**Product**
A four-wheeled outdoor robot that patrols paved park paths, films with a camera head and guides visitors on a 12-inch touch screen.

**Who needs it, and why**
- Park operators have too few keepers for long opening hours.
- Visitors, many of them children, want directions from something friendly.

**Volume**
- 100 a year.

**Patrol**
- 8 hours at 1 m/s on one charge; top speed 1.5 m/s.
- Crosses 15 mm lips with all wheels on the ground, and climbs 1:10 ramps.
- Stays put when switched off, yet a keeper can push a dead robot away.
- Recharges within 10 hours from our depot charger: 24 V system, 10 A, two-pole GX20 plug.

**Size and mass**
- Drives through gates 750 mm clear.
- Up to 950 mm long when parked, and 1300 mm high in any position.
- Up to 70 kg.

**Camera head**
- Carries 0.5 kg of cameras.
- View at least 900 mm above the ground when raised; can be lowered by at least 200 mm.
- Turns 80° to each side; tilts 25° up and down at every height.

**People**
- Takes a 140 N sideways shove on the head without tipping.
- Survives 250 N of somebody leaning on the head, and a 200 N knock on the front.
- A hand caught by moving parts feels no more than 140 N, the ISO/TS 15066 limit for hands and fingers.
- No single electrical fault may defeat the emergency stop.

**Environment**
- Outdoors in rain and dust, IP54.

**Our shop**
We build service machines in small series. We have machining, sheet metal, welding, printing and finishing, and regular suppliers for mouldings, castings, gears, rubber, electronics and standard drives.

**Design reasoning**

**What a day in the park asks**

I size strength at the 70 kg limit, which puts 70 × 9.81 / 4 = 172 N on each wheel. Tipping is worst when the robot is light. I plan for 55 kg; a first sum of the parts comes nearer 63 kg and has to be weighed.

The people set the harder cases. A shove on the head acts about 1 m up. A 250 N lean acts at the end of whatever carries the head.

**Four driven wheels that slip to steer**

Steered front wheels lose first. A 200 × 60 mm wheel turned 45° sweeps (200 + 60) × 0.71 = 184 mm, which cuts across the frame's side rail. Two driven wheels with castors would steer easily, but a 100 mm castor needs a push equal to its own load to climb a 15 mm lip. A 200 mm wheel needs 0.62 of its load, and can drive itself up.

So there are four 200 mm hub motors, steered by speed difference. Wheelbase (444 mm) and track (440 mm) are nearly equal, so in a turn on the spot about 0.71 of the friction lies along each tyre. That takes 172 × 0.8 × 0.71 × 0.1 m = 9.8 N m a wheel. A 1:10 ramp adds 1.7 N m, and the motors are rated at 13. At 143 rpm they give 1.5 m/s.

Each motor has a 12 N m spring brake against the ramp's 1.7 N m, with a release lever for pushing.

**Keeping all four on the ground**

Each wheel hangs on a 150 mm swing arm, with a coil-over damper 110 mm from the pivot. The spring (5 mm wire, 27 mm mean diameter, 9 coils) gives 36 N/mm, or 19 N/mm at the wheel. One wheel on a 15 mm lip twists the suspension by 15 / 4 = 3.8 mm a wheel. That takes 72 N off two wheels, whose even share at 55 kg is 135 N. Droop travel is 5.5 mm at 63 kg and about 4.5 mm at 55 kg, where the springs lift the body, so they stay down with little to spare.

With a threefold shock at the wheel, 70 mm from the frame, and the damper's answer at 12.5 mm, the pivot pin bends under 3 × 172 × (70 - 1.36 × 12.5) = 27 N m. At 14 mm diameter that is 101 MPa, which stainless steel 420 bears easily. The pin is ground and pressed into a solid block.

The frame is welded 20 × 20 × 1.2 mm steel tube. Bolted aluminium profile would need no welding jig, but the four pivot bores must stay true to each other. Here they are reamed after welding.

**Raising the head without a mast**

A fixed mast cannot lower the view. A single-stage telescopic column needs more than its 200 mm stroke in closed length, and only about 180 mm lies between floor and deck under the head. Two parallel arms, 330 mm long, fold back from the front instead. They leave the middle free for the lidar, and their spacing resists a sideways shove. Swinging from 20° to 71° behind upright, they carry the camera line from 1032 down to 829 mm. At 75° the head could look only 21° down, and more neck travel would bring it too near the lidar.

With the arms down, head and neck weigh 5.7 kg × 9.81 × 0.312 m = 17.4 N m on the root, and the arms add about 7. A head tilted right back adds 8, which makes 32.4 N m. The 2.3 N m gearmotor through a 50:1 worm at 0.44 efficiency gives 50; I rate the joint at 40. The motor's brake holds the arms.

A person leaning on the head at its furthest reach makes 250 × 0.595 = 149 N m, plus the weight. A stiff drive would have to carry all of it. A friction limiter in the gearbox slips at 100 N m, below the 150 that its worm bears at rest, and the arms sink until their stop lever meets its sleeve.

**Nod and turn**

A horizontal head and neck need about 8 N m. A self-locking 3 N m worm motor through 17 and 60 teeth gives 3 × 3.53 × 0.96 = 10. The large gear sits on a tolerance ring that slips at 18 N m. The motor then sees 18 / 3.53 = 5.1 N m, and its gears bear 7.

Turning the head is light work. Its inertia is about 0.024 kg m², so reaching 60°/s in 0.2 s takes 0.13 N m. A NEMA 17 gearmotor and a 3:1 belt, rated at 1.5 N m on the head, leave the centre hollow for cables.

**Skins, castings or mouldings**

A moulded shell half a metre wide needs a large tool for 100 shots a year. I use 1.5 mm aluminium, laser-cut and rolled. That allows only single curves, hence the wedge with R50 corners. Floor, plates, deck and the head's base and hood are laser-cut sheet, folded where needed.

The four sensor pods are alike, so 400 a year justify a small ASA mould with 1° draft. Odd-shaped seats, gutters and posts are printed ASA. The neck's housing has seats for a bearing boss, the pitch motor and the head's spindle, which must lie true to each other, so it is milled, open on one side. The arms are extruded tube with milled ends welded in, and are bored afterwards so that the welding cannot spoil their alignment.

**Rain, power and cables**

Head, neck and the boards' cover are sealed; the pods have a drain hole, and the sensors in them are sealed. The body is a drained shelter in which most electric units are sealed ones; the arm motor and its encoder rely on the shelter. Gutters under the arm slots lead water out through hoses.

Patrol takes about 150 W. A 24 V, 60 Ah pack gives 1440 × 0.9 / 150 = 8.6 hours. It lies low between the wheels and slides out through the front.

Power climbs the left arm and video the right, through the 15 mm bore of the neck's shaft and the 16 mm bore of the head's spindle. Their M8 plugs are 10 mm across, so whole cordsets can be changed.

**Hands, and what stands behind**

Downward, the arm motor is limited to 14 N m. With the weight, that is (14 + 24.4) / 0.33 = 116 N at the neck. A head tilted right back would make it (14 + 32.4) / 0.33 = 141 N, so the controller lowers the arms only with the head tilted back 25° at most: (14 + 24.4 + 8 × sin 25°) / 0.33 = 127 N. At the slot's rear end, 0.19 m from the pivot, weight alone gives 128 N, or 146 N with the head tilted back that far, and the motor adds 74. Switching strips there trip at 25 N and reverse the arms. A fist between a rising arm and the cowl's top edge has only 51 mm, and there the arm drive's 60 N m peak presses far harder than 140 N. So a 60 mm strip lies inside that edge in front of each arm, 44 mm short of the raised arm, and reverses the arms too. The nodding neck can also press hard near its pivot, (16 + 8) N m / 0.1 m = 240 N at peak with its own weight, so switching mats lie on the deck and the rear scanner beneath it.

The emergency stop has two channels, one switching plus and one minus. Either removes wheel torque and the brakes' holding supply. A foam safety edge guards the rear, where reversing is limited to 0.3 m/s.

**Assembly and service**

Frame, suspension and tub go first, then floor, electronics, arm drive, arms and head. Shell, deck and screen cowl close the body. Battery and wheels come last. A wheel drops out downward after its plug, keeper screw and nut are released, with the shell on.

**Check against the brief**

The model that follows doesn't have the wider track, frame and shell, or the antennas on the deck, that the sideways shove asks for below, nor the switching pad or drive limit that a hand between head and lidar needs. They hold up its release.

- 100 a year: met; only the pods need a mould.
- 8 hours: 8.6 by calculation, but on an estimated draw and a new pack; one that has lost 8% of its capacity misses it. The draw is to be measured, and the pack enlarged to cover ageing. Speed: 1.5 m/s at the motors' rating, with no margin for worn tyres; to be tested, with a faster winding if it falls short.
- Lips: met by calculation for evenly loaded wheels, but with under 1 mm of droop to spare; to be tested. The head's swing alone shifts the centre of gravity by 5.7 × 199 / 55 = 21 mm, so the wheel loads at both ends of it must be worked out first, and the dampers given more droop if they need it. Ramps: met by calculation. Holding: met, 12 N m against 1.7. Pushing: the brakes release, but the push that the geared motors need is to be measured.
- Charging: 60 Ah / 10 A = 6 hours plus taper; to be tested.
- Gate: met, 638 mm over the antenna posts, or 666 mm with the wider shell. Parked length: met, 860 mm. Height: met, about 1175 mm with the arms up and the head turned and tilted.
- Mass: 55 to 63 kg on estimate, without the wider frame and shell and the larger pack; to be weighed with them.
- Cameras: met; 0.35 kg is fitted, and 0.15 kg more adds 0.3 N m to the neck's 8, within its 10. View: met, 1032 mm, lowered by 330 × (cos 20° - cos 71°) = 203 mm. Turn: met, 90° each way.
- Tilt: met, 30° up everywhere and at least 25° down, with no margin at the arms' lowest.
- Sideways shove: missed. At 55 kg it tips at 55 × 9.81 × 0.22 / 1.002 = 118 N with the arms at 44°, and at 110 N raised. At 63 kg these are 136 and 126 N. A track that cures it at 55 kg is 118 mm wider, and with shell and antenna posts moved out to suit, the robot would be 756 mm wide; ballast would use up the whole 70 kg. So frame, track and shell must grow by at least 118 mm, with the springs' lean still to be worked out, and the antennas must move onto the deck: 548 + 118 = 666 mm passes the gate. The added mass counts against the 70 kg.
- 250 N lean: the arm drive yields safely by calculation; the stops of arms and neck are to be tested.
- 200 N knock: 50 N on each of the cover's four posts; denting to be tested.
- Hand force: 127 N at the neck by calculation, with the controller's limit on the head's tilt. That is too close to 140 N to count as met, since the weights are estimates; to be measured, and the motor's 14 N m cut if they come out heavier. Between a rising arm and the cowl's top edge, at the slots' rear ends, and under the neck near its pivot, it is met only if the switching strips and mats work; that, and how far the arms run on, is to be tested. Between the nodded head and the lidar, which pass 30 mm apart, nothing switches yet, and a rising arm can press with up to 60 / 0.2 = 300 N: missed, until a switching pad is added there or the drive is limited.
- Emergency stop and IP54: to be tested.

design.py (build123d, millimetres) builds the pieces and their assembly, and ends with product, the parts list, where each made piece names the folder of its shop programs. Its other words: bodies: what moves as one, the first standing still; joins: how the copies of a body hold; joints: a tree, each at 0 in the pose drawn; stops: copies that meet at the end of a range; loops: pins that close a linkage; couples: gears, screws, belts and cables; rolls: how it runs on the floor; springs: their two ends; cables: drawn only; order: each copy with the way it comes from, and how far; show: about six seconds of the product at work; along: threaded on before the wire is fixed; bends: pressed aside as the other moves; yearly: how many are made in a year; spec: the ratings, loads, sizes and flows of such a product; drives: what moves each axis; tools: tool points with their payload; unit: two parts of one bought reducer or screw; tolerances: datums, sizes and fits that matter, by piece. Part 1 of 6:

FILE: design.py
"""Park patrol and guide robot: four sprung motor wheels, a wedge shell, and a camera head on two folding arms.

x points to the robot's left, y rearward, z up. Of a pair, copy 1 is the right one.
"""
import math
from functools import cache

from build123d import *


def sin(angle):
    return math.sin(math.radians(angle))


def cos(angle):
    return math.cos(math.radians(angle))


def tan(angle):
    return math.tan(math.radians(angle))


def polar(radius, *angles):
    return [(radius * cos(a), radius * sin(a)) for a in angles]


def grid(dx, dy, x=0, y=0):
    return [(x + i * dx / 2, y + j * dy / 2) for j in (-1, 1) for i in (-1, 1)]


SIDES = (-1, 1)
CORNERS = [(sx, sy) for sy in SIDES for sx in SIDES]
DIAGONALS = (45, 135, 225, 315)

# ---- Standard parts
PITCH = {3: 0.5, 4: 0.7, 5: 0.8, 6: 1, 8: 1.25, 10: 1.5}
CLEAR = {3: 3.4, 4: 4.5, 5: 5.5, 6: 6.6, 8: 9}
CORE = {3: 2.5, 4: 3.3, 5: 4.2, 6: 5, 8: 6.8, 10: 8.5}
CLINCH = {4: (5.4, 7.9), 5: (6.4, 8.7)}  # shank, body
STANDOFF_D, STANDOFF_L = 4.2, 10
INSERT_D, INSERT_L = 5, 8
RIVET_NUT_D, RIVET_NUT_HEAD, RIVET_NUT_L = 7, 8, 12
BEARINGS = {6805: (25, 37, 7, 28.8), 6804: (20, 32, 7, 23.8)}  # bore, outside, width, inner ring
KEY, KEY_SHAFT, KEY_HUB = 6, 3.5, 2.8  # DIN 6885 A: section, depth in the shaft and in the hub
DOWEL, DOWEL_SLIP = 5, 5.05
LEAD_IN = 0.5
EDGE_BREAK = 0.3  # on the cut edges of the large sheet pieces; the router cuts it, and it is not drawn
COLLAR, COLLAR_HOLE = (12, 16, 4), 16.5  # printed pieces line their cable's hole in the sheet
SHEET, SHELL_T, BEND_R = 2, 1.5, 2
FOAM, FOAM_SET = 4, 2.7  # a seal as cut and as squeezed
DOWEL_TIGHT, PIN_TIGHT, TIGHT = 0.02, 0.03, 0.015  # interference of dowels, of pivot pins, and of outer rings, which also sit against a shoulder
SPRING_PIN, SPRING_PIN_L = 3, 16  # ISO 8752
SLEEVE, WASHER_M10, WASHER_M16 = (10.5, 16, 25), (10.5, 20, 2), (17, 30, 3)  # bore, outside, length

# ---- Shell
HALF, CORNER_R, REAR_Y, HEM_Z = 274, 50, 384, 140
PEAK_Y, PEAK_Z = -146, 581
PANEL_SLOPE, PANEL_L, CHEEK, SEAM_GAP = 46, 378, 82, 1
DECK_FALL, CREST, TAIL_FALL = 20, 427, 10
RAKE = tan(90 - PANEL_SLOPE - DECK_FALL)  # the cheeks' ends run parallel to the deck
COWL_SCREW_DEPTH, COWL_SCREW_END = 69, 15
COWL_SCREWS = [(RAKE * COWL_SCREW_DEPTH - v, -COWL_SCREW_DEPTH) for v in (COWL_SCREW_END, PANEL_L - COWL_SCREW_END)]
SEAM_STRIP = (58, 102, 5)  # from and to, below the panel, and set-back at the ends
SCREEN_W, SCREEN_H, SCREEN_DOWN, BEZEL_T, BEZEL_W = 270, 188, 156, 3, 13
SCREEN_BODY, SCREEN_SCREWS = (250, 168, 30), grid(234, 80) + grid(120, 152)
SCREEN_PAN, SCREEN_PAN_WINDOW = (266, 184), (210, 128)
PORT_Y, PORT_Z, PORT_D, PORT_THREAD = -179, 348, 36, 24
EARTH_ANGLE, EARTH_Z = 35, 358
PANEL_PARTS_X, PANEL_PARTS_Z, PANEL_HOLE, SOCKET_THREAD = 170, 328, 22.3, 20  # key switch and charge socket
FAN_Z, FAN_CUT, FAN_GRILLE, FAN_DEPTH = 222, 92, (109, 4), 58  # filter fan in the back
DECK_SINK, DECK_HALF, DECK_FRONT, DECK_R = 1, 271.5, 3.5, 55
TAIL_L, TAIL_R, RIM_SINK, RIM_RAMP = 156, 45, 4, (320, 330)  # the tail laps the shell's back and corners, whose rim is cut lower, and drips outside
CREST_SEAL = (432, 10)
DECK_FOAM, DECK_SPACER = 3, (4.3, 8, 2)  # the screws clamp the spacers, which set the foam's squeeze
SLOT_X, SLOT_END = (123, 189), 250  # a finger's room is left behind the lowest arm
PINCH_SECTION, PINCH_L, PINCH_GAP = (6, 7), 230, 1.5  # switching strips along both edges of each slot, across its end, and inside the cowl's top edge
PINCH_MAT, PINCH_MAT_FROM, MAT_T, MAT_OUTLET, SCANNER_PAD_D = (390, 160), 255, 2, (10, 6), 68  # switching mats under all that arms and neck come down on
LEDGE, LEDGE_H, LEDGE_T, LEDGE_FROM, LEDGE_TO, LEDGE_X = 20, 15, 2, 120, 426, 260
LEDGE_SCREWS, TOWER_DECK_SCREWS = (135, 273, 411), (50, 95)
DECK_TAB, DECK_TAB_SCREW = (46, 20), (234, 75)
GASKET_W, TAIL_SCREW_X = 15, (-210, -70, 70, 210)
BRACKET_W, BRACKET_H, BRACKET_T, BRACKET_Y, BRACKET_X, BRACKET_SCREWS = 40, 15, 2, (-110, 310), 242, (-90, 100, 290)
STOP_BUTTON = (130, 70)  # on the deck's tail

# ---- Sensors on the shell
LIDAR_Y, LIDAR_Z, LIDAR_D, LIDAR_H, LIDAR_BAND, LIDAR_RIBS, LIDAR_SEAT_D = -96, 590, 98, 79, (15, 57), 60, 84
SCANNER_Y, SCANNER_Z, SCANNER_D, SCANNER_H = 298, 440, 76, 52
SEAT_SCREW_X, SEAT_PIN, SEAT_WEB = 26, (0, 30), 6
SEAT_WALL, SEAT_ROOF, SEAT_RIB = 4, 10, 26  # the lidar's seat is hollow
FAIRING_W, FAIRING_TOP, FAIRING_NOSE, FAIRING_FRONT, FAIRING_TAIL, FAIRING_HEEL = 90, 619, -72, -44, (31, 607), -20
FAIRING_LEAD = (-32, 603)  # where the lidar's lead enters it
FAIRING_SCREW_X, FAIRING_S, FAIRING_WALL, LIDAR_LEAD_D = 32, 118, 3, 6
POST_Y, POST_Z, POST_L, POST_D, POST_OUT = 247, (366, 452), 72, 44, 23
POST_SCREW_GRID, POST_CABLE_Z = (44, 26), 28
POST_WALL, POST_ROOM = 4, [(14, 22), (32, 22), (32, 29), (14, 60)]  # hollow behind its inserts, under a roof that prints without support
ANTENNA_D, ANTENNA_H, ANTENNA_STEM = 38, 42, 14

# ---- Frame
TUBE, TUBE_WALL, TUBE_R = 20, 1.2, 2
RAIL_X, FRAME_FRONT, FRAME_REAR, FRAME_LOW, FRAME_TOP = 140, -349, 361, 70, 300
END_Y = (FRAME_FRONT + TUBE / 2, FRAME_REAR - TUBE / 2)
FLOOR_SCREW_Y, ROOT_SCREW_Y, TUBE_SCREW_X, PLATE_SCREW_Z = (-300, 150, 320), (-160, -30), 100, (165, 255)
BLOCK_L, REAR_T = 26, 1.5
TUB_HALF, TUB_Z, TUB_TOP, TUB_T, TUB_DRAINS = 127, FRAME_LOW + TUBE, 279, 1.2, grid(220, 600)
FLOOR_HALF, FLOOR_FRONT, FLOOR_REAR, FLOOR_TOP = 268, -402, 380, FRAME_TOP + SHEET
FLOOR_WINDOW = (236, 470, 75)  # width, length, middle
POD_LEADS, DRIVER_LEADS, DRAINS = [[(s * x, y) for s in SIDES] for x, y in ((194, -330), (111, -197), (165, -134))]  # grommets in the floor
BATTERY_LEAD, GROMMET_HOLE = (-19, -285), 20
GROMMETS = POD_LEADS + DRIVER_LEADS + DRAINS + [BATTERY_LEAD]
BATTERY, BATTERY_Y, BATTERY_HANDLE = (132, 400, 165), -40, (100, 35, 14)
BATTERY_RIB, BATTERY_PINS, BATTERY_PIN_D = (40, 10, 6), [(-40, 18), (40, 18)], 10  # the rib keys it to the hatch: place, width, height
BATTERY_STOP, BATTERY_STOP_L, BATTERY_STOP_SCREWS = (30, 30, 3), 130, [(-45, 18), (45, 18)]
BATTERY_CLAMP, BATTERY_CLAMP_FOOT, BATTERY_CLAMP_SCREW_X, BATTERY_PAD = (128, 50), 20, 76, (8, 46)
GUIDE, GUIDE_T, GUIDE_X, GUIDE_Y, GUIDE_SCREWS = (25, 15), 2, 68, (FRAME_FRONT + 1, BATTERY_Y + BATTERY[1] / 2), (-314, -94, 126)
LEAD_SOCKET, LEAD_SOCKET_HOLE = (16, 10), 16.2  # panel sockets: thread and its length
HARNESS_PLUG, WHEEL_PLUG, WHEEL_PLUG_ELBOW = (12, 15, 42), (15, 20, 38), (28, 26)  # coupling thread, outside, reach from the panel; the elbow's place and length
WHEEL_SOCKET_Y, WHEEL_SOCKET_Z = 295, 225
WHEEL_LEAD_D, WHEEL_LEAD_Y = 8, 270  # the hub motor's cable, and where it bows on either side of the tub's wall
HARNESS = {"lidar": (-30, -205), "deck": (0, -205), "scanner": (30, -205), "key": (85, 325), "charge": (-85, 325)}  # sockets in the floor, where the leads of deck and shell part
DRIVER, DRIVER_Y, DRIVER_Z, DRIVER_HOLES = (118, 76, 30), 165, 195, grid(104, 50)
BUMPER, BUMPER_R, BUMPER_Z, BUMPER_SCREW_X = (500, 40, 81), 78, 105, 110  # it gives 50 before anything hard touches; a stop from 0.3 m/s takes 23

# ---- Front
FRONT_T, FRONT_HALF, FRONT_WING_Z = 2.5, 266, 92
FRONT_Y = FRAME_FRONT - FRONT_T
HATCH_W, HATCH_Z = 134, (91, 259)  # narrower than the guides, so that what enters it goes home
COVER_W, COVER_H, COVER_Z, COVER_T, COVER_R, COVER_GAP, COVER_POST = 176, 200, 182, 1.5, 4, 0.5, 60
COVER_SCREWS = grid(152, 168)
POD_X, POD_Z, POD_W, POD_H, POD_L, POD_WALL, POD_FACE = 192, (125, 204), 158, 56, 54, 3.5, 2
POD_DRAFT, POD_RIM_R, POD_RIB_X = 1, 1.5, (-45, -15, 15, 45)
POD_SCREW_PITCH, POD_BOSS, POD_SENSOR = 60, 22, (126, 30, 28)
POD_RELIEF_D, POD_RELIEF_X = 30, 54  # lightening holes in the front plate, which the pods' backs cover
POD_COLLAR, POD_COLLAR_HOLE, POD_LEAD_D, POD_DRAIN = (14, 18, 4), 18.5, 4, 2.5
SONAR_PITCH, SONAR_D = 102, 28
LAMP_X, LAMP_Z, LAMP_D, LAMP_L, LAMP_THREAD = 198, 268, 62, 22, 20

# ---- Wheels and suspension
WHEEL_D, WHEEL_W, WHEEL_X, WHEEL_Y, HUB_D, TREAD_BLOCKS = 200, 60, 220, 222, 134, 30
FLANK_GROOVE, FLANK_GROOVE_R = (10, 5, 2), 82  # a ring of them in the tyre's outer wall
AXLE_D, AXLE_FLATS, AXLE_PLAY, AXLE_Z = 16, 13, 0.25, WHEEL_D / 2
SWING_L, SWING_T, SWING_X = 150, 12, 175
KEEPER_DROP, KEEPER_L, DROPOUT_LEAD_IN = 11.5, 25, 1.5  # a screw across the dropout, under the axle
PIVOT_Y, PIVOT_D, PIVOT_L, PIVOT_TUBE_D, PIVOT_TUBE_L, BUSH_D = WHEEL_Y - SWING_L, 14, 40, 24, 37.6, 16
PIVOT_HEAD, PIVOT_PLAY, END_TAP = (18, 2.5), 0.03, 18
SWING_W, DAMPER_LUG, SWING_SLOT = 40, 26, (26, 90, 18)
DAMPER_AT, DAMPER_RISE, DAMPER_L, DAMPER_EYE = 110, 20, 150, SLEEVE[2]
DAMPER_DROOP, DAMPER_BUMP, SPRING_D, SPRING_WIRE, SPRING_SEAT = 4, 16, 32, 5, (26, 112)
FRAME_SIDE = RAIL_X + TUBE / 2
DAMPER_X, DAMPER_Y, DAMPER_Z = FRAME_SIDE + DAMPER_EYE / 2, PIVOT_Y + DAMPER_AT, AXLE_Z + DAMPER_RISE

# ---- Electrics
TRAY_HALF, TRAY_Y, BUFFER_H = 215, (15, 295), 15
TRAY_Z = FLOOR_TOP + BUFFER_H
BUFFERS = [(sx * 200, y) for y in (35, 155, 275) for sx in SIDES]
TRAY_WINDOW = (96, 50, (128, 108))  # leads drop through it: width, length, middle
BOX_AT, BOX, BOX_R, BOX_WALL, BOX_LUG = (-83, 199), (200, 174, 50), 8, 2.4, (10, 8)  # behind the gutter and beside the arm motor, so that it lifts straight off
BOX_SCREWS = grid(BOX[0] + 18, 110)
ENTRY_AT, ENTRY_HOLE = (-26, 150), 50
ENTRY_WAYS = list(zip([(0, 0)] + polar(9, *[360 / 7 * k for k in range(7)]) + polar(19, *[360 / 16 * k for k in range(16)]), [5] * 2 + [4] * 6 + [3] * 16))  # place, cable
UNITS = {  # middle, size, pitch of the four M4 holes underneath
    "Computer": ((114, 205), (160, 120, 56), (140, 100)),
    "Router": ((-88, 60), (110, 80, 30), (94, 64)),
    "Inertial unit": ((125, 48), (44, 44, 22), (32, 32)),
    "Converter": ((24, 56), (96, 70, 32), (82, 56)),
    "Contactor": ((-70, -280), (60, 50, 48), (46, 36)),
    "Fuse block": ((62, -285), (120, 60, 32), (106, 46)),
}
ON_TRAY, ON_FLOOR, SECOND_CONTACTOR_AT = ("Computer", "Router", "Inertial unit", "Converter"), ("Contactor", "Fuse block"), (-196, -222)
BOARD_T, BOARD_R, BOARD_HOLE, BOARD_EDGE = 1.6, 3, 3.2, 4.5
CONTROLLER, CONTROLLER_AT, BOARD_SPAN = (180, 90), (-83, 234), 100  # a board's screws are no further apart than the span
JOINT_BOARD, JOINT_BOARD_AT, HEAD_BOARD_AT = (100, 62), (-120, 150), (-76, -22)
CONTROLLER_PLUGS = {"wheel stop": (-72, -37), "contactor 2": (-56, -37), "contactor 1": (-40, -37), "supply": (-21, -37), "lamp 1": (-9, -37), "lamp 2": (-9, -18),
                    "fan": (15, -37), "joint bus": (29, -37), "sonar 1": (47, -37), "sonar 2": (65, -37), "sonar 3": (39, -27), "sonar 4": (73, -27),
                    "stop button": (-71, 37), "safety edge": (-53, 37), "key free": (-36, 37), "key": (-22, 37), "computer bus": (17, 37), "wheel bus": (31, 37), "strips": (46, 37)}
JOINT_PLUGS = {"in": (-28, 23), "out": (-28, -23), "motor": (-8, -24), "windings": (11, -24), "lights": (26, -24), "encoder 1": (8, 24), "encoder 2": (27, 24), "limit": (7, -2)}
PLUG_H = 7
SPEAKER_AT, SPEAKER_W, SPEAKER_PITCH = (192, -45), 66, 53

# ---- Arms
LEAN, ARM_L, ROOT_Y, ROOT_Z = 44, 330, -98, 498
LEAN_RANGE = (20, 71)  # behind upright; any lower, the head could not look 25 degrees down
ARM_X, ARM_W, ARM_T, ARM_R, ARM_WALL = 156, 60, 45, 4, 2
HUB_L, EYE_L, SPIGOT_L, SPIGOT_PLAY, ARM_CABLE_D, ARM_CABLE_AT = 26, 30, 10, 0.2, 20, 47.5
SPIGOT_POCKET, SPIGOT_POCKET_DEPTH, ARM_LEAD_D = (48, 33, 6.5), 19, 5
ARM_OUT, ARM_IN = ARM_X + ARM_W / 2, ARM_X - ARM_W / 2

# ---- Arm root drive
ROOT_D, ROOT_PLAY, HUB_KEY_L, GEARBOX_KEY_L, LEVER_KEY_L = 20, 0.04, 56, 50, 36
BASE_T, BASE_HALF, BASE_Y, BASE_WINDOW = 6, 150, (-169, -21), (186, 104)
TOWER_X, TOWER_T, TOWER_Y, TOWER_FOOT = 108, 12, (-52, 58), FLOOR_TOP + BASE_T - ROOT_Z
TOWER_KNEE, TOWER_NOSE, TOWER_SHOULDER = -8, -27, 29
TOWER_WINDOW_W, TOWER_WINDOW_R, TOWER_WINDOWS = 84, 12, [(82, -131), (27, -59.5)]  # rise and middle of each
TOWER_SCREWS, TOWER_DOWELS, TOWER_TAP, DOWEL_DEPTH = (-43, 49), (-22, 28), 16, 12
LEVER_D, LEVER_L, LEVER_W, LEVER_T, LEVER_X = 36, 56, 18, 32, 10 - TOWER_X  # the stop lever hangs inside the right tower, out of a finger's reach
STOP_D, STOP_L, STOP_ALONG, STOP_PAST = 24, 24.5, 45, 1
STOP_SWING, STOP_ASIDE = (LEAN_RANGE[1] - LEAN_RANGE[0]) / 2 + STOP_PAST, (LEVER_W + STOP_D) / 2
STOPS = [(s * (STOP_ALONG * sin(STOP_SWING) + STOP_ASIDE * cos(STOP_SWING)), STOP_ASIDE * sin(STOP_SWING) - STOP_ALONG * cos(STOP_SWING)) for s in SIDES]
GEARBOX_W, GEARBOX_HALF, GEARBOX_LOW, GEARBOX_CENTRES, GEARBOX_RATIO, GEARBOX_TILT = 71, 50, 71.5, 40, 50, 10  # worm gearbox of size 40
GEARBOX_PILOT, GEARBOX_SLEEVE, GEARBOX_SINK = (60, 2.5), (30, 78), (11, 6.5)
GEARBOX_REGISTER = (GEARBOX_PILOT[0] + 0.05, 4)
LIMITER_L, LIMITER_SPRING, LIMITER_NUT = 18, (56, 2, 2), (45, 7)  # the output's sleeve stands out; disc springs: outside, thickness, dish; ring nut
GEARBOX_SCREWS, GEARBOX_X = polar(37.5, *DIAGONALS), TOWER_X - GEARBOX_W / 2
INPUT_Y, INPUT_FLANGE, INPUT_SPIGOT, INPUT_SCREWS = 70, (57, 8), (44, 2), grid(47.14, 47.14)  # its input flange has the NEMA 23 holes
ADAPTER_T, ADAPTER_BORE, ADAPTER_SEAT = 12, 22, 7
GUTTER_W, GUTTER_Y, GUTTER_RIM, GUTTER_FLOOR, GUTTER_WALL = 84, (-46, 192), -42, (-72, -68), 2  # from the root axis; the floor falls to the front
GUTTER_SCREWS, GUTTER_EAR, BULKHEAD_AT, BULKHEAD_THREAD = [(-15, -81), (45, -81)], (12, 3), (30, -53), 12
HOSE, HOSE_TOP, DRAIN_SPIGOT = (12, 15, 134), -74, (8, 12.3, 18)
ROOT_MOTOR_D, ROOT_GEARBOX_L, ROOT_MOTOR_L, ROOT_BRAKE_L, ROOT_PILOT, ROOT_MOTOR_SHAFT = 42, 50, 67, 32, 25, 30
ROOT_MOTOR_HOLES, MOTOR_SHAFT_D, MOTOR_FLAT = polar(16, *DIAGONALS), 8, 3
ENCODER_D, ENCODER_T, ENCODER_RING, ENCODER_EAR, ENCODER_HOLES = 46, 8, 37, 4, polar(26, 0, 180)

# ---- Neck
NECK_W, NECK_DEEP, NECK_H, NECK_R = 98, 104, 156, 3
NECK_WALL, NECK_SIDE, NECK_ROOF, NECK_COVER, NECK_SPIGOT, NECK_CORNER, LOBE_R, NECK_SHAFT_HOLE = 5, 6.5, 12, 5, 1.5, 10.5, 4.5, 30
SHELF_X, SHELF_Y, SHELF_Z, SHELF_R, NECK_SPLIT, NECK_TONGUE, LOBE_AT = -21.5, 35, (32, 76), 6, 46, 6, 45.5
SHELF_SCREWS = [(s * SHELF_Y, z) for z in SHELF_Z for s in SIDES]
NECK_LOBES = [(0, -LOBE_AT)] + [(s * LOBE_AT, z) for z in SHELF_Z for s in SIDES]
NECK_COVER_SCREWS, NECK_LID_SCREWS = NECK_LOBES[:3], NECK_LOBES[3:] + [(s * 40, 149.5) for s in SIDES]
LID_POCKET, LID_POCKET_Z, LID_POCKET_DEPTH = (76, 84, 9), 99, 3  # inside the lid
MIC_Z, MIC_D, MIC_THREAD = 116, 20, 16
BOSS_D, BOSS_FLARE, BOSS_END = 66, 8, 125
BOSS_SINK, BOSS_BORE, BOSS_SEAT, BOSS_WEB, BOSS_SCREWS = 1.5, 54, 60, 33, polar(30, *DIAGONALS)
BOSS_FLANGE, BOSS_X = BOSS_D + 2 * BOSS_FLARE + 1, NECK_W / 2 - BOSS_SINK
BOSS_L = BOSS_END - BOSS_X
SEAL_D, SEAL_W, CLIP_GROOVE, CLIP_T = 40, 7, 23.9, 1.2
CROSS_D, CROSS_BORE, CROSS_END, CROSS_CABLE_X, CROSS_EXIT, CROSS_EXIT_X, CROSS_SCREW_X = 25, 15, 158, 169, (40, 14), 10, (136, 150)
CROSS_PLAY, EYE_SEAT, EYE_DEPTH, EYE_SINK, CLIP_X = 0.04, 33, 54, (10, 5), BOSS_X + BOSS_SEAT + 7
GEAR_MODULE, GEAR_TEETH, PINION_TEETH, GEAR_PLAY = 1.25, 60, 17, 0.08
GEAR_X, GEAR_W, GEAR_HUB, PINION_X, PINION_W, PINION_HUB = SHELF_X - 1, 9, (38, 10), SHELF_X - 0.5, 10, (18, 8)
SLIP_RING_X, SLIP_RING_W, SLIP_GROOVE = GEAR_X - 14, 12, 23  # tolerance ring under the gear
GEAR_BORE = CROSS_D + 0.05  # it runs free on the shaft, which is the bearings' seat too, so that the ring alone grips
GEAR_RELIEF_D, GEAR_RELIEFS = 12, polar(26.5, *range(0, 360, 45))  # lightening holes
GEAR_CENTRES = GEAR_MODULE * (GEAR_TEETH + PINION_TEETH) / 2
PITCH_RANGE = (-54, 52)  # the nodding head stays 30 clear of the lidar, however it is turned
DOG_D, DOG_T, DOG_KEY_L, LUG_R, LUG_W, LUG_CORNER = 34, 12, 14, 25.5, 14, 3.5
MOTOR_PLATE_T, PITCH_MOTOR_TILT = 4, 15
NECK_INSIDE = NECK_W / 2 - NECK_SIDE
MOTOR_PLATE_X, DOG_X = SHELF_X + MOTOR_PLATE_T, -NECK_INSIDE - DOG_T
NECK_BOW_X, NECK_BOW = 24, [(26, 70), (-22, 100)]  # the cordsets' slack for the neck's range lies between motor and lid
PITCH_BOX, PITCH_BOX_END, PITCH_CAN, PITCH_SHAFT, PITCH_HOLES = (58, 40, 33), 18, (31.5, 50), 23, grid(48, 30, x=-11)

# ---- Head, from the top of the neck
HEAD_W, HEAD_FRONT, HEAD_REAR, HEAD_LOW, HEAD_TOP, HEAD_R, HEAD_FOOT_R, HEAD_EDGE = 234, -118, 112, 4, 131, 10, 6, 3
BEZEL_DEPTH, HEAD_LIP, HEAD_BASE_HALF, HEAD_BASE_T, HEAD_SCREWS = 6, 24, 109, 3, grid(202, 192, y=-4)
HEAD_SEAL, HEAD_SEAL_SET, HEAD_SEAL_W = 3, 2.2, 5  # as cut, as squeezed, wide
HEAD_BASE_Z = HEAD_LOW + SHEET
HEAD_FLOOR = HEAD_BASE_Z + HEAD_BASE_T
FACE_W, FACE_TOP, FACE_T, FACE_R, FACE_LEDGE, BOND_GAP = 210, 119, 3, 8, 8, 0.3
STRIP_FROM, STRIP_Z, STRIP_H, STRIP_T, STRIP_SCREW_Y = -10, 65, 28, 2, 2
CAMERA_PORT_D = 36
EYE_X, EYE_Z, EYE_SIZE, EYE_T = 57, 104, (88, 100), 3
EAR_Y, EAR_T = -61, 5
EAR_FOOT, EAR_FOOT_X, EAR_FOOT_TIP = (50, 20, 20), 77, 1.5  # a wedge behind each ear
EAR_OUTLINE = [(35, 0), (39, 29), (55, 56), (77, 65), (104, 57), (125, 36), (132, 17), (126, 0)]
PAN_RANGE, PAN_STOP_R, PAN_STOP_HEAD = 90, 38, 8.5  # a screw's head under the head meets two on the neck
PAN_STOPS = polar(PAN_STOP_R, *[90 + s * (PAN_RANGE + STOP_PAST + 2 * math.degrees(math.asin(PAN_STOP_HEAD / 2 / PAN_STOP_R))) for s in SIDES])
SPINDLE_D, SPINDLE_BORE, SPINDLE_FLANGE, SPINDLE_SINK, SPINDLE_TOP, SPINDLE_SCREWS = 20, 16, (54, 4), 3, 68, polar(20, *DIAGONALS)
PAN_CASE_D, PAN_CASE_TOP, PAN_LIP_D, PAN_LIP_Z, PAN_CASE_SCREWS, PAN_SPACER = 60, 33, 40, 2, polar(24.5, *DIAGONALS), (23.5, 10)
BELT_PITCH, BELT_W, BELT_TEETH, PAN_TEETH, PAN_CENTRES, PULLEY_Z, PULLEY_L = 3, 9, 80, (60, 20), 56.8, 42, 20.2  # HTD 3M
BELT_SLACKEN, BELT_TIGHTEN = 5.5, 1.5  # the motor's bracket slides in until the belt passes the small pulley's flange, and out to tighten it
PAN_MOTOR_Z, NEMA, NEMA_HOLES, NEMA_PILOT = 68, 42, grid(31, 31), 22  # NEMA 17
MOTOR_HAT_W, CAMERA_HAT_W, HAT_FOOT, HAT_L, HAT_SCREWS = 68, 54, 18, 50, (11.5, 30)
CAMERA_Y, CAMERA_Z, CAMERA, CAMERA_HOLES = -76, 68, (50, 64, 58), grid(34, 30)
WIDE_CAMERA_AT, WIDE_CAMERA, WIDE_CAMERA_HOLES = (73, -92), (32, 26, 36), [(-9, 0), (9, 0)]
HEAD_SWITCH_AT, HEAD_SWITCH, HEAD_SWITCH_HOLES = (78, -12), (80, 50, 24), [(-30, 0), (30, 0)]

# ---- Frames of reference
X, Y, Z = Vector(1, 0, 0), Vector(0, 1, 0), Vector(0, 0, 1)
LOW = (Align.CENTER, Align.CENTER, Align.MIN)
HIGH = (Align.CENTER, Align.CENTER, Align.MAX)


def at(origin, z=Z, x=None):
    """A place whose z points along z."""
    return Plane(origin, x_dir=x or (Y if abs(Vector(z).X) > 0.9 else X), z_dir=z).location


def spots(place, points):
    return [place * Location((*point, 0)) for point in points]


def under(place, points):
    """Places that point down from the points."""
    return [spot * Rot(180, 0, 0) for spot in spots(place, points)]


PANEL = Location((0, PEAK_Y, PEAK_Z), (PANEL_SLOPE, 0, 0))
SCREEN = PANEL * Pos(0, -SCREEN_DOWN, FOAM_SET)
DECK = Location((0, PEAK_Y, PEAK_Z), (-DECK_FALL, 0, 0))
TAIL_ON_DECK = Location((0, CREST, 0), (-TAIL_FALL, 0, 0))
TAIL = DECK * TAIL_ON_DECK
SHELL = Location((0, REAR_Y, 0), (-90, 0, 0))
ROOT = Pos(0, ROOT_Y, ROOT_Z)
ARMS = ROOT * Rot(-LEAN, 0, 0)
CROSS = ARMS * Pos(0, 0, ARM_L)
GEARBOX = ROOT * Location((GEARBOX_X, 0, 0), (-GEARBOX_TILT, 0, 0))
WORM = GEARBOX * Pos(0, 0, -GEARBOX_CENTRES)
NECK = Pos(CROSS.position)
HEAD = NECK * Pos(0, 0, NECK_H)


def local(place, point):
    """A point of the product, as seen from the place."""
    return (place.inverse() * Pos(point)).position


def height(place, y, sink=0):
    """Height at y of the sloping plane that lies sink below the place."""
    plane = Plane(place).offset(-sink)
    return plane.origin.Z - (y - plane.origin.Y) * plane.z_dir.Y / plane.z_dir.Z


LIDAR_S = local(DECK, (0, LIDAR_Y, height(DECK, LIDAR_Y, DECK_SINK))).Y
SCANNER_S = local(TAIL, (0, SCANNER_Y, height(TAIL, SCANNER_Y, DECK_SINK))).Y


# ---- Features
def holes(places, d, depth):
    """Flat-bottomed or through holes, down from each place."""
    with Locations(*places):
        Cylinder(d / 2, depth, align=HIGH, mode=Mode.SUBTRACT)


def countersinks(places, d):
    with Locations(*places):
        Cone(d / 8, d / 2, d * 3 / 8, align=HIGH, mode=Mode.SUBTRACT)


def drilled(places, d, depth):
    """Blind holes that end in the point of a 140 degree drill."""
    holes(places, d, depth)
    with Locations(*[place * Pos(0, 0, -depth) for place in places]):
        Cone(0, d / 2, d / 2 * tan(20), align=HIGH, mode=Mode.SUBTRACT)


def core_depth(m, depth):
    return depth + 2 * PITCH[m] + 0.5


def tapped(places, m, depth):
    drilled(places, CORE[m], core_depth(m, depth))
    holes(places, m, depth)


def sunk_holes(places, m, depth):
    holes(places, CLEAR[m], depth)
    countersinks(places, 2.24 * m)


def seat(place, d, depth):
    """A bore with a lead-in."""
    holes([place], d, depth)
    countersinks([place], d + 2 * LEAD_IN)


def keyway(d, length):
    """Through a hub's bore, on its +x side."""
    Box(d / 2 + KEY_HUB, KEY, length, align=(Align.MIN, Align.CENTER, Align.MIN), mode=Mode.SUBTRACT)


def key_seat(place, length):
    with BuildSketch(Plane(place)) as slot:
        SlotOverall(length, KEY)
    extrude(slot.sketch, amount=-KEY_SHAFT, mode=Mode.SUBTRACT)


def half_section(profile):
    with BuildSketch(Plane.XZ) as section:
        Polygon(*profile, align=None)
    return section.sketch


def turned(profile):
    """A round piece from its half section, as (radius, z)."""
    with BuildPart() as piece:
        revolve(half_section(profile), axis=Axis.Z)
    return piece.part


def ring(bore, outside, length, edge=0):
    with BuildPart() as piece:
        Cylinder(outside / 2, length, align=LOW)
        Cylinder(bore / 2, length, align=LOW, mode=Mode.SUBTRACT)
        if edge:
            chamfer(piece.edges().filter_by(GeomType.CIRCLE), edge)
    return piece.part


def bent_section(line, thickness=SHEET, radius=BEND_R, plane=Plane.XZ):
    """Section of a folded sheet that lies to the left of the line."""
    points = [Vector(*p) for p in line]
    ways = [(b - a).normalized() for a, b in zip(points, points[1:])]
    lefts = [Z.cross(way) for way in ways]
    others = [p + (a + b) * thickness / (1 + a.dot(b)) for p, a, b in zip(points, lefts[:1] + lefts, lefts + lefts[-1:])]
    with BuildSketch(plane) as section:
        Polygon(*[(p.X, p.Y) for p in points + others[::-1]], align=None)
        for k in range(1, len(points) - 1):
            inner, outer = (others[k], points[k]) if ways[k - 1].cross(ways[k]).Z > 0 else (points[k], others[k])
            for corner, r in ((inner, radius), (outer, radius + thickness)):
                fillet(section.vertices().sort_by_distance(corner)[0], r)
    return section.sketch


def hat_section(width, rise, foot):
    """Feet on z = 0, top face at z = rise."""
    inner = width / 2 - SHEET
    return bent_section([(-width / 2 - foot, 0), (-inner, 0), (-inner, rise - SHEET), (inner, rise - SHEET), (inner, 0), (width / 2 + foot, 0)])


def folded_pan(width, length, depth, thickness, radius):
    """Four flanges hang from a face on z = 0."""
    for plane, span, run in ((Plane.XZ, width, length), (Plane.YZ, length, width)):
        line = [(span / 2, -depth), (span / 2, 0), (-span / 2, 0), (-span / 2, -depth)]
        extrude(bent_section(line, thickness, radius, plane), amount=run / 2 - radius - thickness - COVER_GAP, both=True)


def angle_section(width, rise, wall):
    with BuildSketch() as section:
        Polygon((0, 0), (width, 0), (width, wall), (wall, wall), (wall, rise), (0, rise), align=None)
    return section.sketch


def gear_outline(module, teeth, play):
    """Involute teeth of 20 degrees, one of them on +x."""
    pitch, pressure = module * teeth / 2, math.radians(20)
    base, tip, root = pitch * math.cos(pressure), pitch + module, pitch - 1.25 * module

    def flank(r):
        roll = math.acos(min(base / r, 1))
        return 90 / teeth + math.degrees(math.tan(pressure) - pressure - math.tan(roll) + roll - play / pitch / 2)

    foot = max(base, root)
    edges = []
    for k in range(teeth):
        mid = 360 / teeth * k
        up, down = [[polar(r, mid + way * flank(r))[0] for r in (foot, pitch, tip)] for way in (-1, 1)]
        gap = polar(root, mid + flank(foot), mid + 180 / teeth, mid + 360 / teeth - flank(foot))
        edges += [Edge.make_three_point_arc(*up), Edge.make_three_point_arc(up[2], polar(tip, mid)[0], down[2]), Edge.make_three_point_arc(*down[::-1]), Edge.make_three_point_arc(*gap)]
        if foot > root:
            edges += [Edge.make_line(polar(root, mid - flank(foot))[0], up[0]), Edge.make_line(down[0], gap[0])]
    return Face(Wire(edges))


def rolled_skin(outline):
    """Sheet with its back on z = 0 and two wings rolled down to -z, trimmed to a side outline of (y, z). Its edges are square to the sheet."""
    depth, reach = 5 - min(z for _, z in outline), 5 + max(abs(y) for y, _ in outline)
    with BuildLine(Plane.XZ.offset(reach)) as section:
        FilletPolyline((-HALF, -depth), (-HALF, 0), (HALF, 0), (HALF, -depth), radius=CORNER_R)
    with BuildPart() as side:
        with BuildSketch(Plane.YZ):
            Polygon(*outline, align=None)
        extrude(amount=HALF + 5, both=True)
    skin = Shell([kept for face in Shell.extrude(section.wire(), (0, 2 * reach, 0)).faces() for kept in (face & side.part).faces()])
    return Solid.thicken(skin, -SHELL_T if skin.faces().sort_by(Axis.Z)[-1].normal_at().Z > 0 else SHELL_T)


# ==== Frame: 20 x 20 steel tube, MIG welded
RAIL_L = FRAME_REAR - FRAME_FRONT
CROSS_TUBE_L = 2 * RAIL_X - TUBE
END_POST_L = FRAME_TOP - FRAME_LOW - 2 * TUBE
MID_POST_L = END_POST_L - TUBE
RAIL_NUTS = [y - FRAME_FRONT for y in FLOOR_SCREW_Y + ROOT_SCREW_Y]
CROSS_TUBE_NUTS = [CROSS_TUBE_L / 2 + s * TUBE_SCREW_X for s in SIDES]
END_POST_NUTS = [z - FRAME_LOW - TUBE for z in PLATE_SCREW_Z]
VENT_HOLE = 4


def tube_nuts(stations):
    return [at((0, TUBE / 2, z), Y) for z in stations]


def square_tube(length, nuts=(), vent=False):
    with BuildPart() as tube:
        with BuildSketch():
            RectangleRounded(TUBE, TUBE, TUBE_R)
            RectangleRounded(TUBE - 2 * TUBE_WALL, TUBE - 2 * TUBE_WALL, TUBE_R - TUBE_WALL, mode=Mode.SUBTRACT)
        extrude(amount=length)
        if nuts:
            holes(tube_nuts(nuts), RIVET_NUT_D, 2 * TUBE_WALL)
            countersinks(tube_nuts(nuts), RIVET_NUT_HEAD)
        if vent:
            holes(tube_nuts([length / 2]), VENT_HOLE, 2 * TUBE_WALL)
    return tube.part


@cache
def make_lower_rail():
    return square_tube(RAIL_L)


@cache
def make_upper_rail():
    return square_tube(RAIL_L, RAIL_NUTS)


@cache
def make_cross_tube():
    return square_tube(CROSS_TUBE_L, CROSS_TUBE_NUTS)


@cache
def make_end_post():
    return square_tube(END_POST_L, END_POST_NUTS)


@cache
def make_mid_post():
    return square_tube(MID_POST_L, vent=True)


def frame_block(hole):
    with BuildPart() as block:
        Box(TUBE, BLOCK_L, TUBE)
        holes([at((TUBE / 2, 0, 0), X)], hole, TUBE)
    return block.part


@cache
def make_pivot_block():  # the pin enters by the lead-in on +x, which faces the frame's inside
    with BuildPart() as block:
        add(frame_block(PIVOT_D))
        countersinks([at((TUBE / 2, 0, 0), X)], PIVOT_D + 2 * LEAD_IN)
    return block.part


@cache
def make_damper_block():
    return frame_block(10)


# ==== Suspension
PIVOT_TUBE_X = FRAME_SIDE + (PIVOT_L - PIVOT_TUBE_L) / 2
DAMPER_HOLE = Pos(DAMPER_AT, DAMPER_RISE, SWING_T)
DROPOUT_W = AXLE_FLATS + AXLE_PLAY
KEEPER_HOLE, DROPOUT_JAW = at((SWING_L + SWING_W / 2, -KEEPER_DROP, SWING_T / 2), X), (SWING_W - DROPOUT_W) / 2


@cache
def make_swing_plate():
    start, end, width = SWING_SLOT
    with BuildPart() as plate:
        with BuildSketch() as outline:
            with Locations((SWING_L / 2, 0)):
                SlotCenterToCenter(SWING_L, SWING_W)
            with Locations((SWING_L, 0)):  # the keeper screw's head seats on this corner
                Rectangle(SWING_W / 2, SWING_W / 2, align=(Align.MIN, Align.MAX))
            fillet(outline.vertices().sort_by_distance((SWING_L + SWING_W / 2, -SWING_W / 2))[0], 3)
            with Locations((DAMPER_AT, DAMPER_RISE)):
                Circle(DAMPER_LUG / 2)
            fillet(outline.vertices().filter_by_position(Axis.X, DAMPER_AT - DAMPER_LUG, DAMPER_AT + DAMPER_LUG), 8)
            Circle(PIVOT_TUBE_D / 2 + 0.15, mode=Mode.SUBTRACT)
            with Locations(((start + end) / 2, 0)):
                SlotOverall(end - start, width, mode=Mode.SUBTRACT)
        extrude(amount=SWING_T)
        with BuildSketch():  # dropout for the axle's flats; it is open below, so that the robot's weight seats the axle
            with Locations((SWING_L, 0)):
                Circle((AXLE_D + AXLE_PLAY) / 2)
                Rectangle(DROPOUT_W, SWING_W, mode=Mode.INTERSECT)
                Rectangle(DROPOUT_W, SWING_W, align=(Align.CENTER, Align.MAX))
        extrude(amount=SWING_T, mode=Mode.SUBTRACT)
        chamfer(plate.edges().filter_by(Axis.Z).sort_by_distance((SWING_L, -SWING_W / 2, SWING_T / 2))[:2], DROPOUT_LEAD_IN)
        holes([DAMPER_HOLE], 10, SWING_T)
        holes([KEEPER_HOLE], 5, SWING_W / 2)
    return plate.part


@cache
def make_pivot_tube():
    return ring(BUSH_D, PIVOT_TUBE_D, PIVOT_TUBE_L, LEAD_IN)


@cache
def make_pivot_pin():  # pressed through its block from inside the frame; z = 0 on the frame's side
    (head, head_t), tight, journal = PIVOT_HEAD, (PIVOT_D + PIN_TIGHT) / 2, (PIVOT_D - PIVOT_PLAY) / 2
    with BuildPart() as pin:
        revolve(half_section([(0, -TUBE - head_t), (head / 2, -TUBE - head_t), (head / 2, -TUBE), (tight, -TUBE), (tight, 0), (journal, 0), (journal, PIVOT_L - LEAD_IN),
                              (journal - LEAD_IN, PIVOT_L), (0, PIVOT_L)]), axis=Axis.Z)
        tapped([Pos(0, 0, PIVOT_L)], 8, END_TAP)
    return pin.part


# ==== Lower body
TUB_SCREWS = [(s * TUBE_SCREW_X, y) for y in (END_Y[0], 0, END_Y[1]) for s in SIDES]
GUIDE_HOLE_X = GUIDE_X + 15
GUIDE_HOLES = [(s * GUIDE_HOLE_X, y) for s in SIDES for y in GUIDE_SCREWS]
WHEEL_SOCKETS = [at((sx * TUB_HALF, sy * WHEEL_SOCKET_Y, WHEEL_SOCKET_Z), X * sx, -Z) for sx, sy in CORNERS]
DRIVER_SCREWS = [p for sx, sy in CORNERS for p in spots(at((sx * TUB_HALF, sy * DRIVER_Y, DRIVER_Z), X * sx), DRIVER_HOLES)]
FLOOR_SCREWS = [(s * RAIL_X, y) for s in SIDES for y in FLOOR_SCREW_Y] + [(s * TUBE_SCREW_X, y) for y in END_Y for s in SIDES]
ROOT_SCREWS = [(s * RAIL_X, y) for s in SIDES for y in ROOT_SCREW_Y]
SHELL_SCREWS = [(s * BRACKET_X, y) for s in SIDES for y in BRACKET_SCREWS]
PLATE_SCREWS = [(s * RAIL_X, z) for s in SIDES for z in PLATE_SCREW_Z]
PODS = [(s * POD_X, z) for z in POD_Z for s in SIDES]
POD_SCREWS = [(x + s * POD_SCREW_PITCH / 2, z) for x, z in PODS for s in SIDES]
POD_RELIEFS = [(x + math.copysign(POD_RELIEF_X, x), z) for x, z in PODS]
LAMPS = [(s * LAMP_X, LAMP_Z) for s in SIDES]
SPEAKERS = [(s * SPEAKER_AT[0], SPEAKER_AT[1]) for s in SIDES]
SPEAKER_SCREWS = [p for x, y in SPEAKERS for p in grid(SPEAKER_PITCH, SPEAKER_PITCH, x, y)]
BATTERY_FRONT, BATTERY_MIDDLE = BATTERY_Y - BATTERY[1] / 2, TUB_Z + TUB_T + BATTERY[2] / 2
BATTERY_STOP_HOLES = [(x, GUIDE_Y[1] + y) for x, y in BATTERY_STOP_SCREWS]
BATTERY_CLAMP_SCREWS = [(s * BATTERY_CLAMP_SCREW_X, BATTERY_MIDDLE) for s in SIDES]


def unit_screws(names):
    return [p for name in names for p in grid(*UNITS[name][2], *UNITS[name][0])]


def board_holes(size, x=0, y=0):
    length, width = [side - 2 * BOARD_EDGE for side in size]
    spans = math.ceil(length / BOARD_SPAN)
    return [(x + length * (k / spans - 0.5), y + s * width / 2) for s in SIDES for k in range(spans + 1)]


FLOOR_UNIT_SCREWS = unit_screws(ON_FLOOR) + grid(*UNITS["Contactor"][2], *SECOND_CONTACTOR_AT) + SPEAKER_SCREWS
TRAY_STANDOFFS = board_holes(CONTROLLER, *CONTROLLER_AT) + board_holes(JOINT_BOARD, *JOINT_BOARD_AT)
BOX_NUTS = [(BOX_AT[0] + x, BOX_AT[1] + y) for x, y in BOX_SCREWS]


def pierce(*patterns):
    """Round holes in a sketch, as (diameter, points)."""
    for d, points in patterns:
        with Locations(*points):
            Circle(d / 2, mode=Mode.SUBTRACT)


@cache
def make_tub():  # battery bay; its walls cool the wheel drivers
    rise = TUB_TOP - TUB_Z
    with BuildPart() as tub:
        extrude(bent_section([(-TUB_HALF, rise), (-TUB_HALF, 0), (TUB_HALF, 0), (TUB_HALF, rise)], TUB_T, plane=Plane.XZ.offset(-FRAME_FRONT)), amount=RAIL_L, dir=Y)
        for d, points in ((CLEAR[5], TUB_SCREWS + BATTERY_STOP_HOLES), (CLEAR[4], GUIDE_HOLES), (6, TUB_DRAINS)):
            holes(spots(Pos(0, 0, TUB_T), points), d, TUB_T)
        holes([Pos(0, 0, -TUB_Z) * p for p in WHEEL_SOCKETS], LEAD_SOCKET_HOLE, TUB_T)
        holes([Pos(0, 0, -TUB_Z) * p for p in DRIVER_SCREWS], CLEAR[4], TUB_T)
    return tub.part


GUIDE_NUT_HOLES = [at((GUIDE_HOLE_X - GUIDE_X, GUIDE_T, y - GUIDE_Y[0]), Y) for y in GUIDE_SCREWS]


@cache
def make_battery_guide():
    length = GUIDE_Y[1] - GUIDE_Y[0]
    with BuildPart() as guide:
        extrude(angle_section(*GUIDE, GUIDE_T), amount=length, dir=Z)
        holes(GUIDE_NUT_HOLES, CLINCH[4][0], GUIDE_T)
    return guide.part


STOP_PIN_HOLES = [at((0, z, BATTERY_STOP_L / 2 + x), -X) for x, z in BATTERY_PINS]
STOP_NUT_HOLES = [at((y, BATTERY_STOP[2], BATTERY_STOP_L / 2 + x), Y) for x, y in BATTERY_STOP_SCREWS]


@cache
def make_battery_stop():  # the battery seats on it, and its pins hold it down there
    with BuildPart() as stop:
        extrude(angle_section(*BATTERY_STOP), amount=BATTERY_STOP_L, dir=Z)
        holes(STOP_PIN_HOLES, BATTERY_PIN_D, BATTERY_STOP[2])
        holes(STOP_NUT_HOLES, CLINCH[5][0], BATTERY_STOP[2])
    return stop.part


BATTERY_CLAMP_RISE = BATTERY_FRONT - FOAM_SET - FRONT_Y + SHEET


@cache
def make_battery_clamp():  # screwed in from the hatch: its pads press the battery onto the stop, and its window holds the handle down
    width, h = BATTERY_CLAMP
    with BuildPart() as clamp:
        extrude(hat_section(width, BATTERY_CLAMP_RISE, BATTERY_CLAMP_FOOT), amount=h / 2, both=True)
        with BuildSketch(Plane.XY.offset(BATTERY_CLAMP_RISE)):
            RectangleRounded(BATTERY_HANDLE[0] + 3, BATTERY_HANDLE[2] + 1, 1)
        extrude(amount=-SHEET, mode=Mode.SUBTRACT)
        holes([Pos(x, 0, SHEET) for x, _ in BATTERY_CLAMP_SCREWS], CLEAR[5], SHEET)
    return clamp.part


def foam_strip(length, width):
    with BuildPart() as strip:
        Box(length, width, FOAM, align=LOW)
    return strip.part


@cache
def make_battery_pad():
    return foam_strip(*BATTERY_PAD)

@cache
def make_floor():  # carries the electrics and is the mudguard
    grille = [(x + u, y + v) for x, y in SPEAKERS for r, n in ((0, 1), (8, 6), (16, 12), (24, 18)) for u, v in polar(r, *range(0, 360, 360 // n))]
    with BuildPart() as floor:
        with BuildSketch() as flat:
            with Locations((0, (FLOOR_FRONT + FLOOR_REAR) / 2)):
                RectangleRounded(2 * FLOOR_HALF, FLOOR_REAR - FLOOR_FRONT, CORNER_R - 4)
            with Locations((0, FLOOR_WINDOW[2])):
                RectangleRounded(*FLOOR_WINDOW[:2], 20, mode=Mode.SUBTRACT)
            pierce((CLEAR[5], FLOOR_SCREWS + ROOT_SCREWS), (CLINCH[5][0], SHELL_SCREWS), (CLINCH[4][0], BUFFERS), (GROMMET_HOLE, GROMMETS),
                   (LEAD_SOCKET_HOLE, HARNESS.values()), (CLEAR[4], FLOOR_UNIT_SCREWS), (5, grille))
        extrude(amount=SHEET)
    return floor.part


@cache
def make_front_plate():
    with BuildPart() as plate:
        with BuildSketch() as flat:
            half = [(FRAME_SIDE, FRAME_LOW), (FRONT_HALF, FRONT_WING_Z), (FRONT_HALF, FRAME_TOP)]
            Polygon(*half, *[(-x, z) for x, z in half[::-1]], align=None)
            fillet(flat.vertices().filter_by_position(Axis.Y, FRAME_LOW, FRONT_WING_Z), 30)
            with Locations((0, sum(HATCH_Z) / 2)):
                RectangleRounded(HATCH_W, HATCH_Z[1] - HATCH_Z[0], 2, mode=Mode.SUBTRACT)
            with Locations((BATTERY_RIB[0], HATCH_Z[1])):
                RectangleRounded(BATTERY_RIB[1] + 3, 2 * BATTERY_RIB[2], 2, mode=Mode.SUBTRACT)
            pierce((CLEAR[5], PLATE_SCREWS), (CLEAR[4], POD_SCREWS), (POD_COLLAR_HOLE, PODS), (POD_RELIEF_D, POD_RELIEFS), (LAMP_THREAD + 0.4, LAMPS),
                   (CLINCH[5][0], [(x, COVER_Z + z) for x, z in COVER_SCREWS] + BATTERY_CLAMP_SCREWS))
        extrude(amount=FRONT_T)
    return plate.part


@cache
def make_rear_plate():
    with BuildPart() as plate:
        with BuildSketch():
            with Locations((0, (FRAME_LOW + FRAME_TOP) / 2)):
                RectangleRounded(2 * FRAME_SIDE, FRAME_TOP - FRAME_LOW, 3)
            with Locations((0, FAN_Z)):
                RectangleRounded(FAN_CUT + 4, FAN_CUT + 4, 3, mode=Mode.SUBTRACT)
            pierce((CLEAR[5], PLATE_SCREWS + [(s * BUMPER_SCREW_X, BUMPER_Z) for s in SIDES]), (10, [(0, BUMPER_Z)]))
        extrude(amount=REAR_T)
    return plate.part


@cache
def make_battery_cover():
    with BuildPart() as cover:
        folded_pan(COVER_W, COVER_H, COVER_POST + COVER_T - COVER_GAP, COVER_T, COVER_R)
        holes(spots(Location(), COVER_SCREWS), CLEAR[5], COVER_T)
    return cover.part


POD_BOSSES = [(s * POD_SCREW_PITCH / 2, 0) for s in SIDES]
POD_DRAIN_HOLE = at((0, -POD_H / 2, POD_L - 2 * POD_WALL), -Y)


@cache
def moulded_pod():
    parting = Plane.XY.offset(POD_L - POD_RIM_R)
    with BuildPart() as pod:
        with BuildSketch(parting) as outline:
            SlotOverall(POD_W, POD_H)
        extrude(outline.sketch, amount=POD_RIM_R - POD_L, taper=POD_DRAFT)
        extrude(outline.sketch, amount=POD_RIM_R)
        fillet(pod.edges().group_by(Axis.Z)[-1], POD_RIM_R - 0.01)
        with BuildSketch(Plane.XY.offset(POD_L)) as mouth:
            SlotOverall(POD_W - 2 * POD_WALL, POD_H - 2 * POD_WALL)
        extrude(mouth.sketch, amount=POD_WALL - POD_L, taper=POD_DRAFT, mode=Mode.SUBTRACT)
        fillet(pod.edges().filter_by_position(Axis.Z, POD_WALL - 0.1, POD_WALL + 0.1), POD_RIM_R)
        with BuildSketch(Plane.XY.offset(POD_WALL)) as ribs:  # the face is bonded onto them
            with Locations(*[(x, s * (POD_H / 2 - POD_WALL - 2)) for x in POD_RIB_X for s in SIDES]):
                Rectangle(3, 7)
        extrude(ribs.sketch, amount=POD_L - POD_FACE - POD_WALL, taper=POD_DRAFT)
        with Locations(*POD_BOSSES):
            Cone(5.4, 5, POD_BOSS, align=LOW)
        fillet(pod.edges(Select.LAST).filter_by(GeomType.CIRCLE).filter_by_position(Axis.Z, POD_WALL - 0.1, POD_WALL + 0.1), POD_RIM_R)
        Cone(POD_COLLAR[1] / 2 - 0.1, POD_COLLAR[1] / 2, POD_COLLAR[2], align=HIGH)
        with Locations(*POD_BOSSES):
            Cone(CLEAR[4] / 2, CLEAR[4] / 2 + 0.25, POD_BOSS, align=LOW, mode=Mode.SUBTRACT)
        with Locations((0, 0, POD_WALL)):
            Cone(POD_COLLAR[0] / 2, POD_COLLAR[0] / 2 + 0.15, POD_WALL + POD_COLLAR[2], align=HIGH, mode=Mode.SUBTRACT)
    return pod.part


@cache
def make_pod():  # with its sensor and its bonded face it is one module, and is changed as one
    with BuildPart() as pod:
        add(moulded_pod())
        holes([POD_DRAIN_HOLE], POD_DRAIN, 2 * POD_WALL)
    return pod.part


def pod_face(openings):
    with BuildPart() as face:
        with BuildSketch():
            SlotOverall(POD_W - 2 * POD_WALL - 2 * BOND_GAP, POD_H - 2 * POD_WALL - 2 * BOND_GAP)
            if openings:
                pierce((SONAR_D + 2 * BOND_GAP, openings))
        extrude(amount=POD_FACE)
    return face.part


@cache
def make_pod_window():
    return pod_face([])


@cache
def make_sonar_face():
    return pod_face([(s * SONAR_PITCH / 2, 0) for s in SIDES])


@cache
def make_tray():
    with BuildPart() as tray:
        with BuildSketch():
            with Locations((0, sum(TRAY_Y) / 2)):
                RectangleRounded(2 * TRAY_HALF, TRAY_Y[1] - TRAY_Y[0], 10)
            for middle, _, (width, length) in (UNITS["Computer"], UNITS["Router"], UNITS["Converter"]):  # air reaches their undersides
                with Locations(middle):
                    RectangleRounded(width - 16, length - 16, 8, mode=Mode.SUBTRACT)
            with Locations(TRAY_WINDOW[2]):
                RectangleRounded(*TRAY_WINDOW[:2], 8, mode=Mode.SUBTRACT)
            pierce((CLEAR[4], BUFFERS + unit_screws(ON_TRAY)), (STANDOFF_D, TRAY_STANDOFFS), (CLINCH[4][0], BOX_NUTS), (ENTRY_HOLE, [ENTRY_AT]))
        extrude(amount=SHEET)
    return tray.part


def box_outline(inset):
    with BuildSketch() as outline:
        RectangleRounded(BOX[0] - 2 * inset, BOX[1] - 2 * inset, BOX_R - inset)
    return outline.sketch


@cache
def make_board_cover():  # its rim presses into the gasket until its four feet stand on the tray
    d, rise = BOX_LUG
    with BuildPart() as cover:
        extrude(Pos(0, 0, FOAM_SET) * box_outline(0), amount=BOX[2] - FOAM_SET)
        with BuildSketch(Plane.XY.offset(FOAM)):
            with Locations((0, BOX_SCREWS[0][1]), (0, BOX_SCREWS[-1][1])):
                SlotCenterToCenter(2 * BOX_SCREWS[-1][0], d)
        extrude(amount=rise - FOAM)
        with Locations(*BOX_SCREWS):
            Cylinder(d / 2, FOAM, align=LOW)
        extrude(box_outline(BOX_WALL), amount=BOX[2] - BOX_WALL, mode=Mode.SUBTRACT)
        holes(spots(Pos(0, 0, rise), BOX_SCREWS), CLEAR[4], rise)
    return cover.part


@cache
def make_board_gasket():
    with BuildPart() as gasket:
        extrude(box_outline(BOX_WALL / 2 - FOAM) - box_outline(BOX_WALL / 2 + FOAM), amount=FOAM)
    return gasket.part


def bare_board(size):
    with BuildPart() as board:
        with BuildSketch():
            RectangleRounded(*size, BOARD_R)
            pierce((BOARD_HOLE, board_holes(size)))
        extrude(amount=BOARD_T)
    return board.part


@cache
def make_controller_board():
    return bare_board(CONTROLLER)


@cache
def make_joint_board():
    return bare_board(JOINT_BOARD)


# ==== Shell
COWL_SCREW_PLACES = [at((s * HALF, v, w), X * s) for s in SIDES for v, w in COWL_SCREWS]
PORTS = [at((s * HALF, PORT_Y, PORT_Z), X * s) for s in SIDES]
POSTS = [Location((s * HALF, POST_Y, POST_Z[0]), (0, 0, 90 - 90 * s)) for s in SIDES]
POST_SCREWS = [at((0, y, z), -X) for y, z in grid(*POST_SCREW_GRID, y=POST_CABLE_Z)]
POST_CABLE = at((0, 0, POST_CABLE_Z), -X)
EARTH_STUDS = [at((s * (HALF - CORNER_R + CORNER_R * cos(EARTH_ANGLE)), REAR_Y - CORNER_R + CORNER_R * sin(EARTH_ANGLE), EARTH_Z),
                  (s * cos(EARTH_ANGLE), sin(EARTH_ANGLE), 0), Z) for s in SIDES]
SOCKET_PLACE, KEY_SWITCH_PLACE = [at((s * PANEL_PARTS_X, REAR_Y, PANEL_PARTS_Z), Y) for s in SIDES]
DECK_TOP, DECK_UNDER = -DECK_SINK, -DECK_SINK - SHEET
LEDGE_TOP = DECK_UNDER - DECK_SPACER[2]
LEDGE_HOLES = [(s * LEDGE_X, v) for s in SIDES for v in LEDGE_SCREWS]
TAB_HOLES = [(s * DECK_TAB_SCREW[0], DECK_TAB_SCREW[1]) for s in SIDES]
TOWER_DECK_HOLES = [(s * (TOWER_X + TOWER_T / 2), v) for s in SIDES for v in TOWER_DECK_SCREWS]
SKIN = HALF - SHELL_T
TAIL_FROM = local(TAIL_ON_DECK, (0, LEDGE_TO, LEDGE_TOP - LEDGE_T)).Y
TAIL_CORNER, TAIL_END = [local(TAIL, (0, y, height(TAIL, y, -LEDGE_TOP))).Y for y in (REAR_Y - CORNER_R, REAR_Y - SHELL_T)]
TAIL_HOLES = [(x, TAIL_END - SKIN + LEDGE_X) for x in TAIL_SCREW_X]
MAT_S = PINCH_MAT_FROM + PINCH_MAT[1] / 2
LIDAR_SEAT_HOLES = [(s * SEAT_SCREW_X, LIDAR_S) for s in SIDES]
FAIRING_HOLES = [(s * FAIRING_SCREW_X, FAIRING_S) for s in SIDES]
SCANNER_SEAT_HOLES = [(s * SEAT_SCREW_X, SCANNER_S) for s in SIDES]
SCANNER_CABLE, PLUG_WAY = 22, 16  # ahead of the scanner's axis; a hole that passes an Ethernet plug


@cache
def make_cowl():
    with BuildPart() as cowl:
        add(rolled_skin([(-RAKE, 1), (-RAKE - PANEL_L, 1), (RAKE * CHEEK - PANEL_L, -CHEEK), (RAKE * CHEEK, -CHEEK)]))
        with BuildSketch():
            with Locations((0, -SCREEN_DOWN)):
                RectangleRounded(SCREEN_BODY[0] + 1, SCREEN_BODY[1] + 1, 3)
        extrude(amount=-SHELL_T, mode=Mode.SUBTRACT)
        holes(COWL_SCREW_PLACES, CLEAR[4], SHELL_T)
    return cowl.part
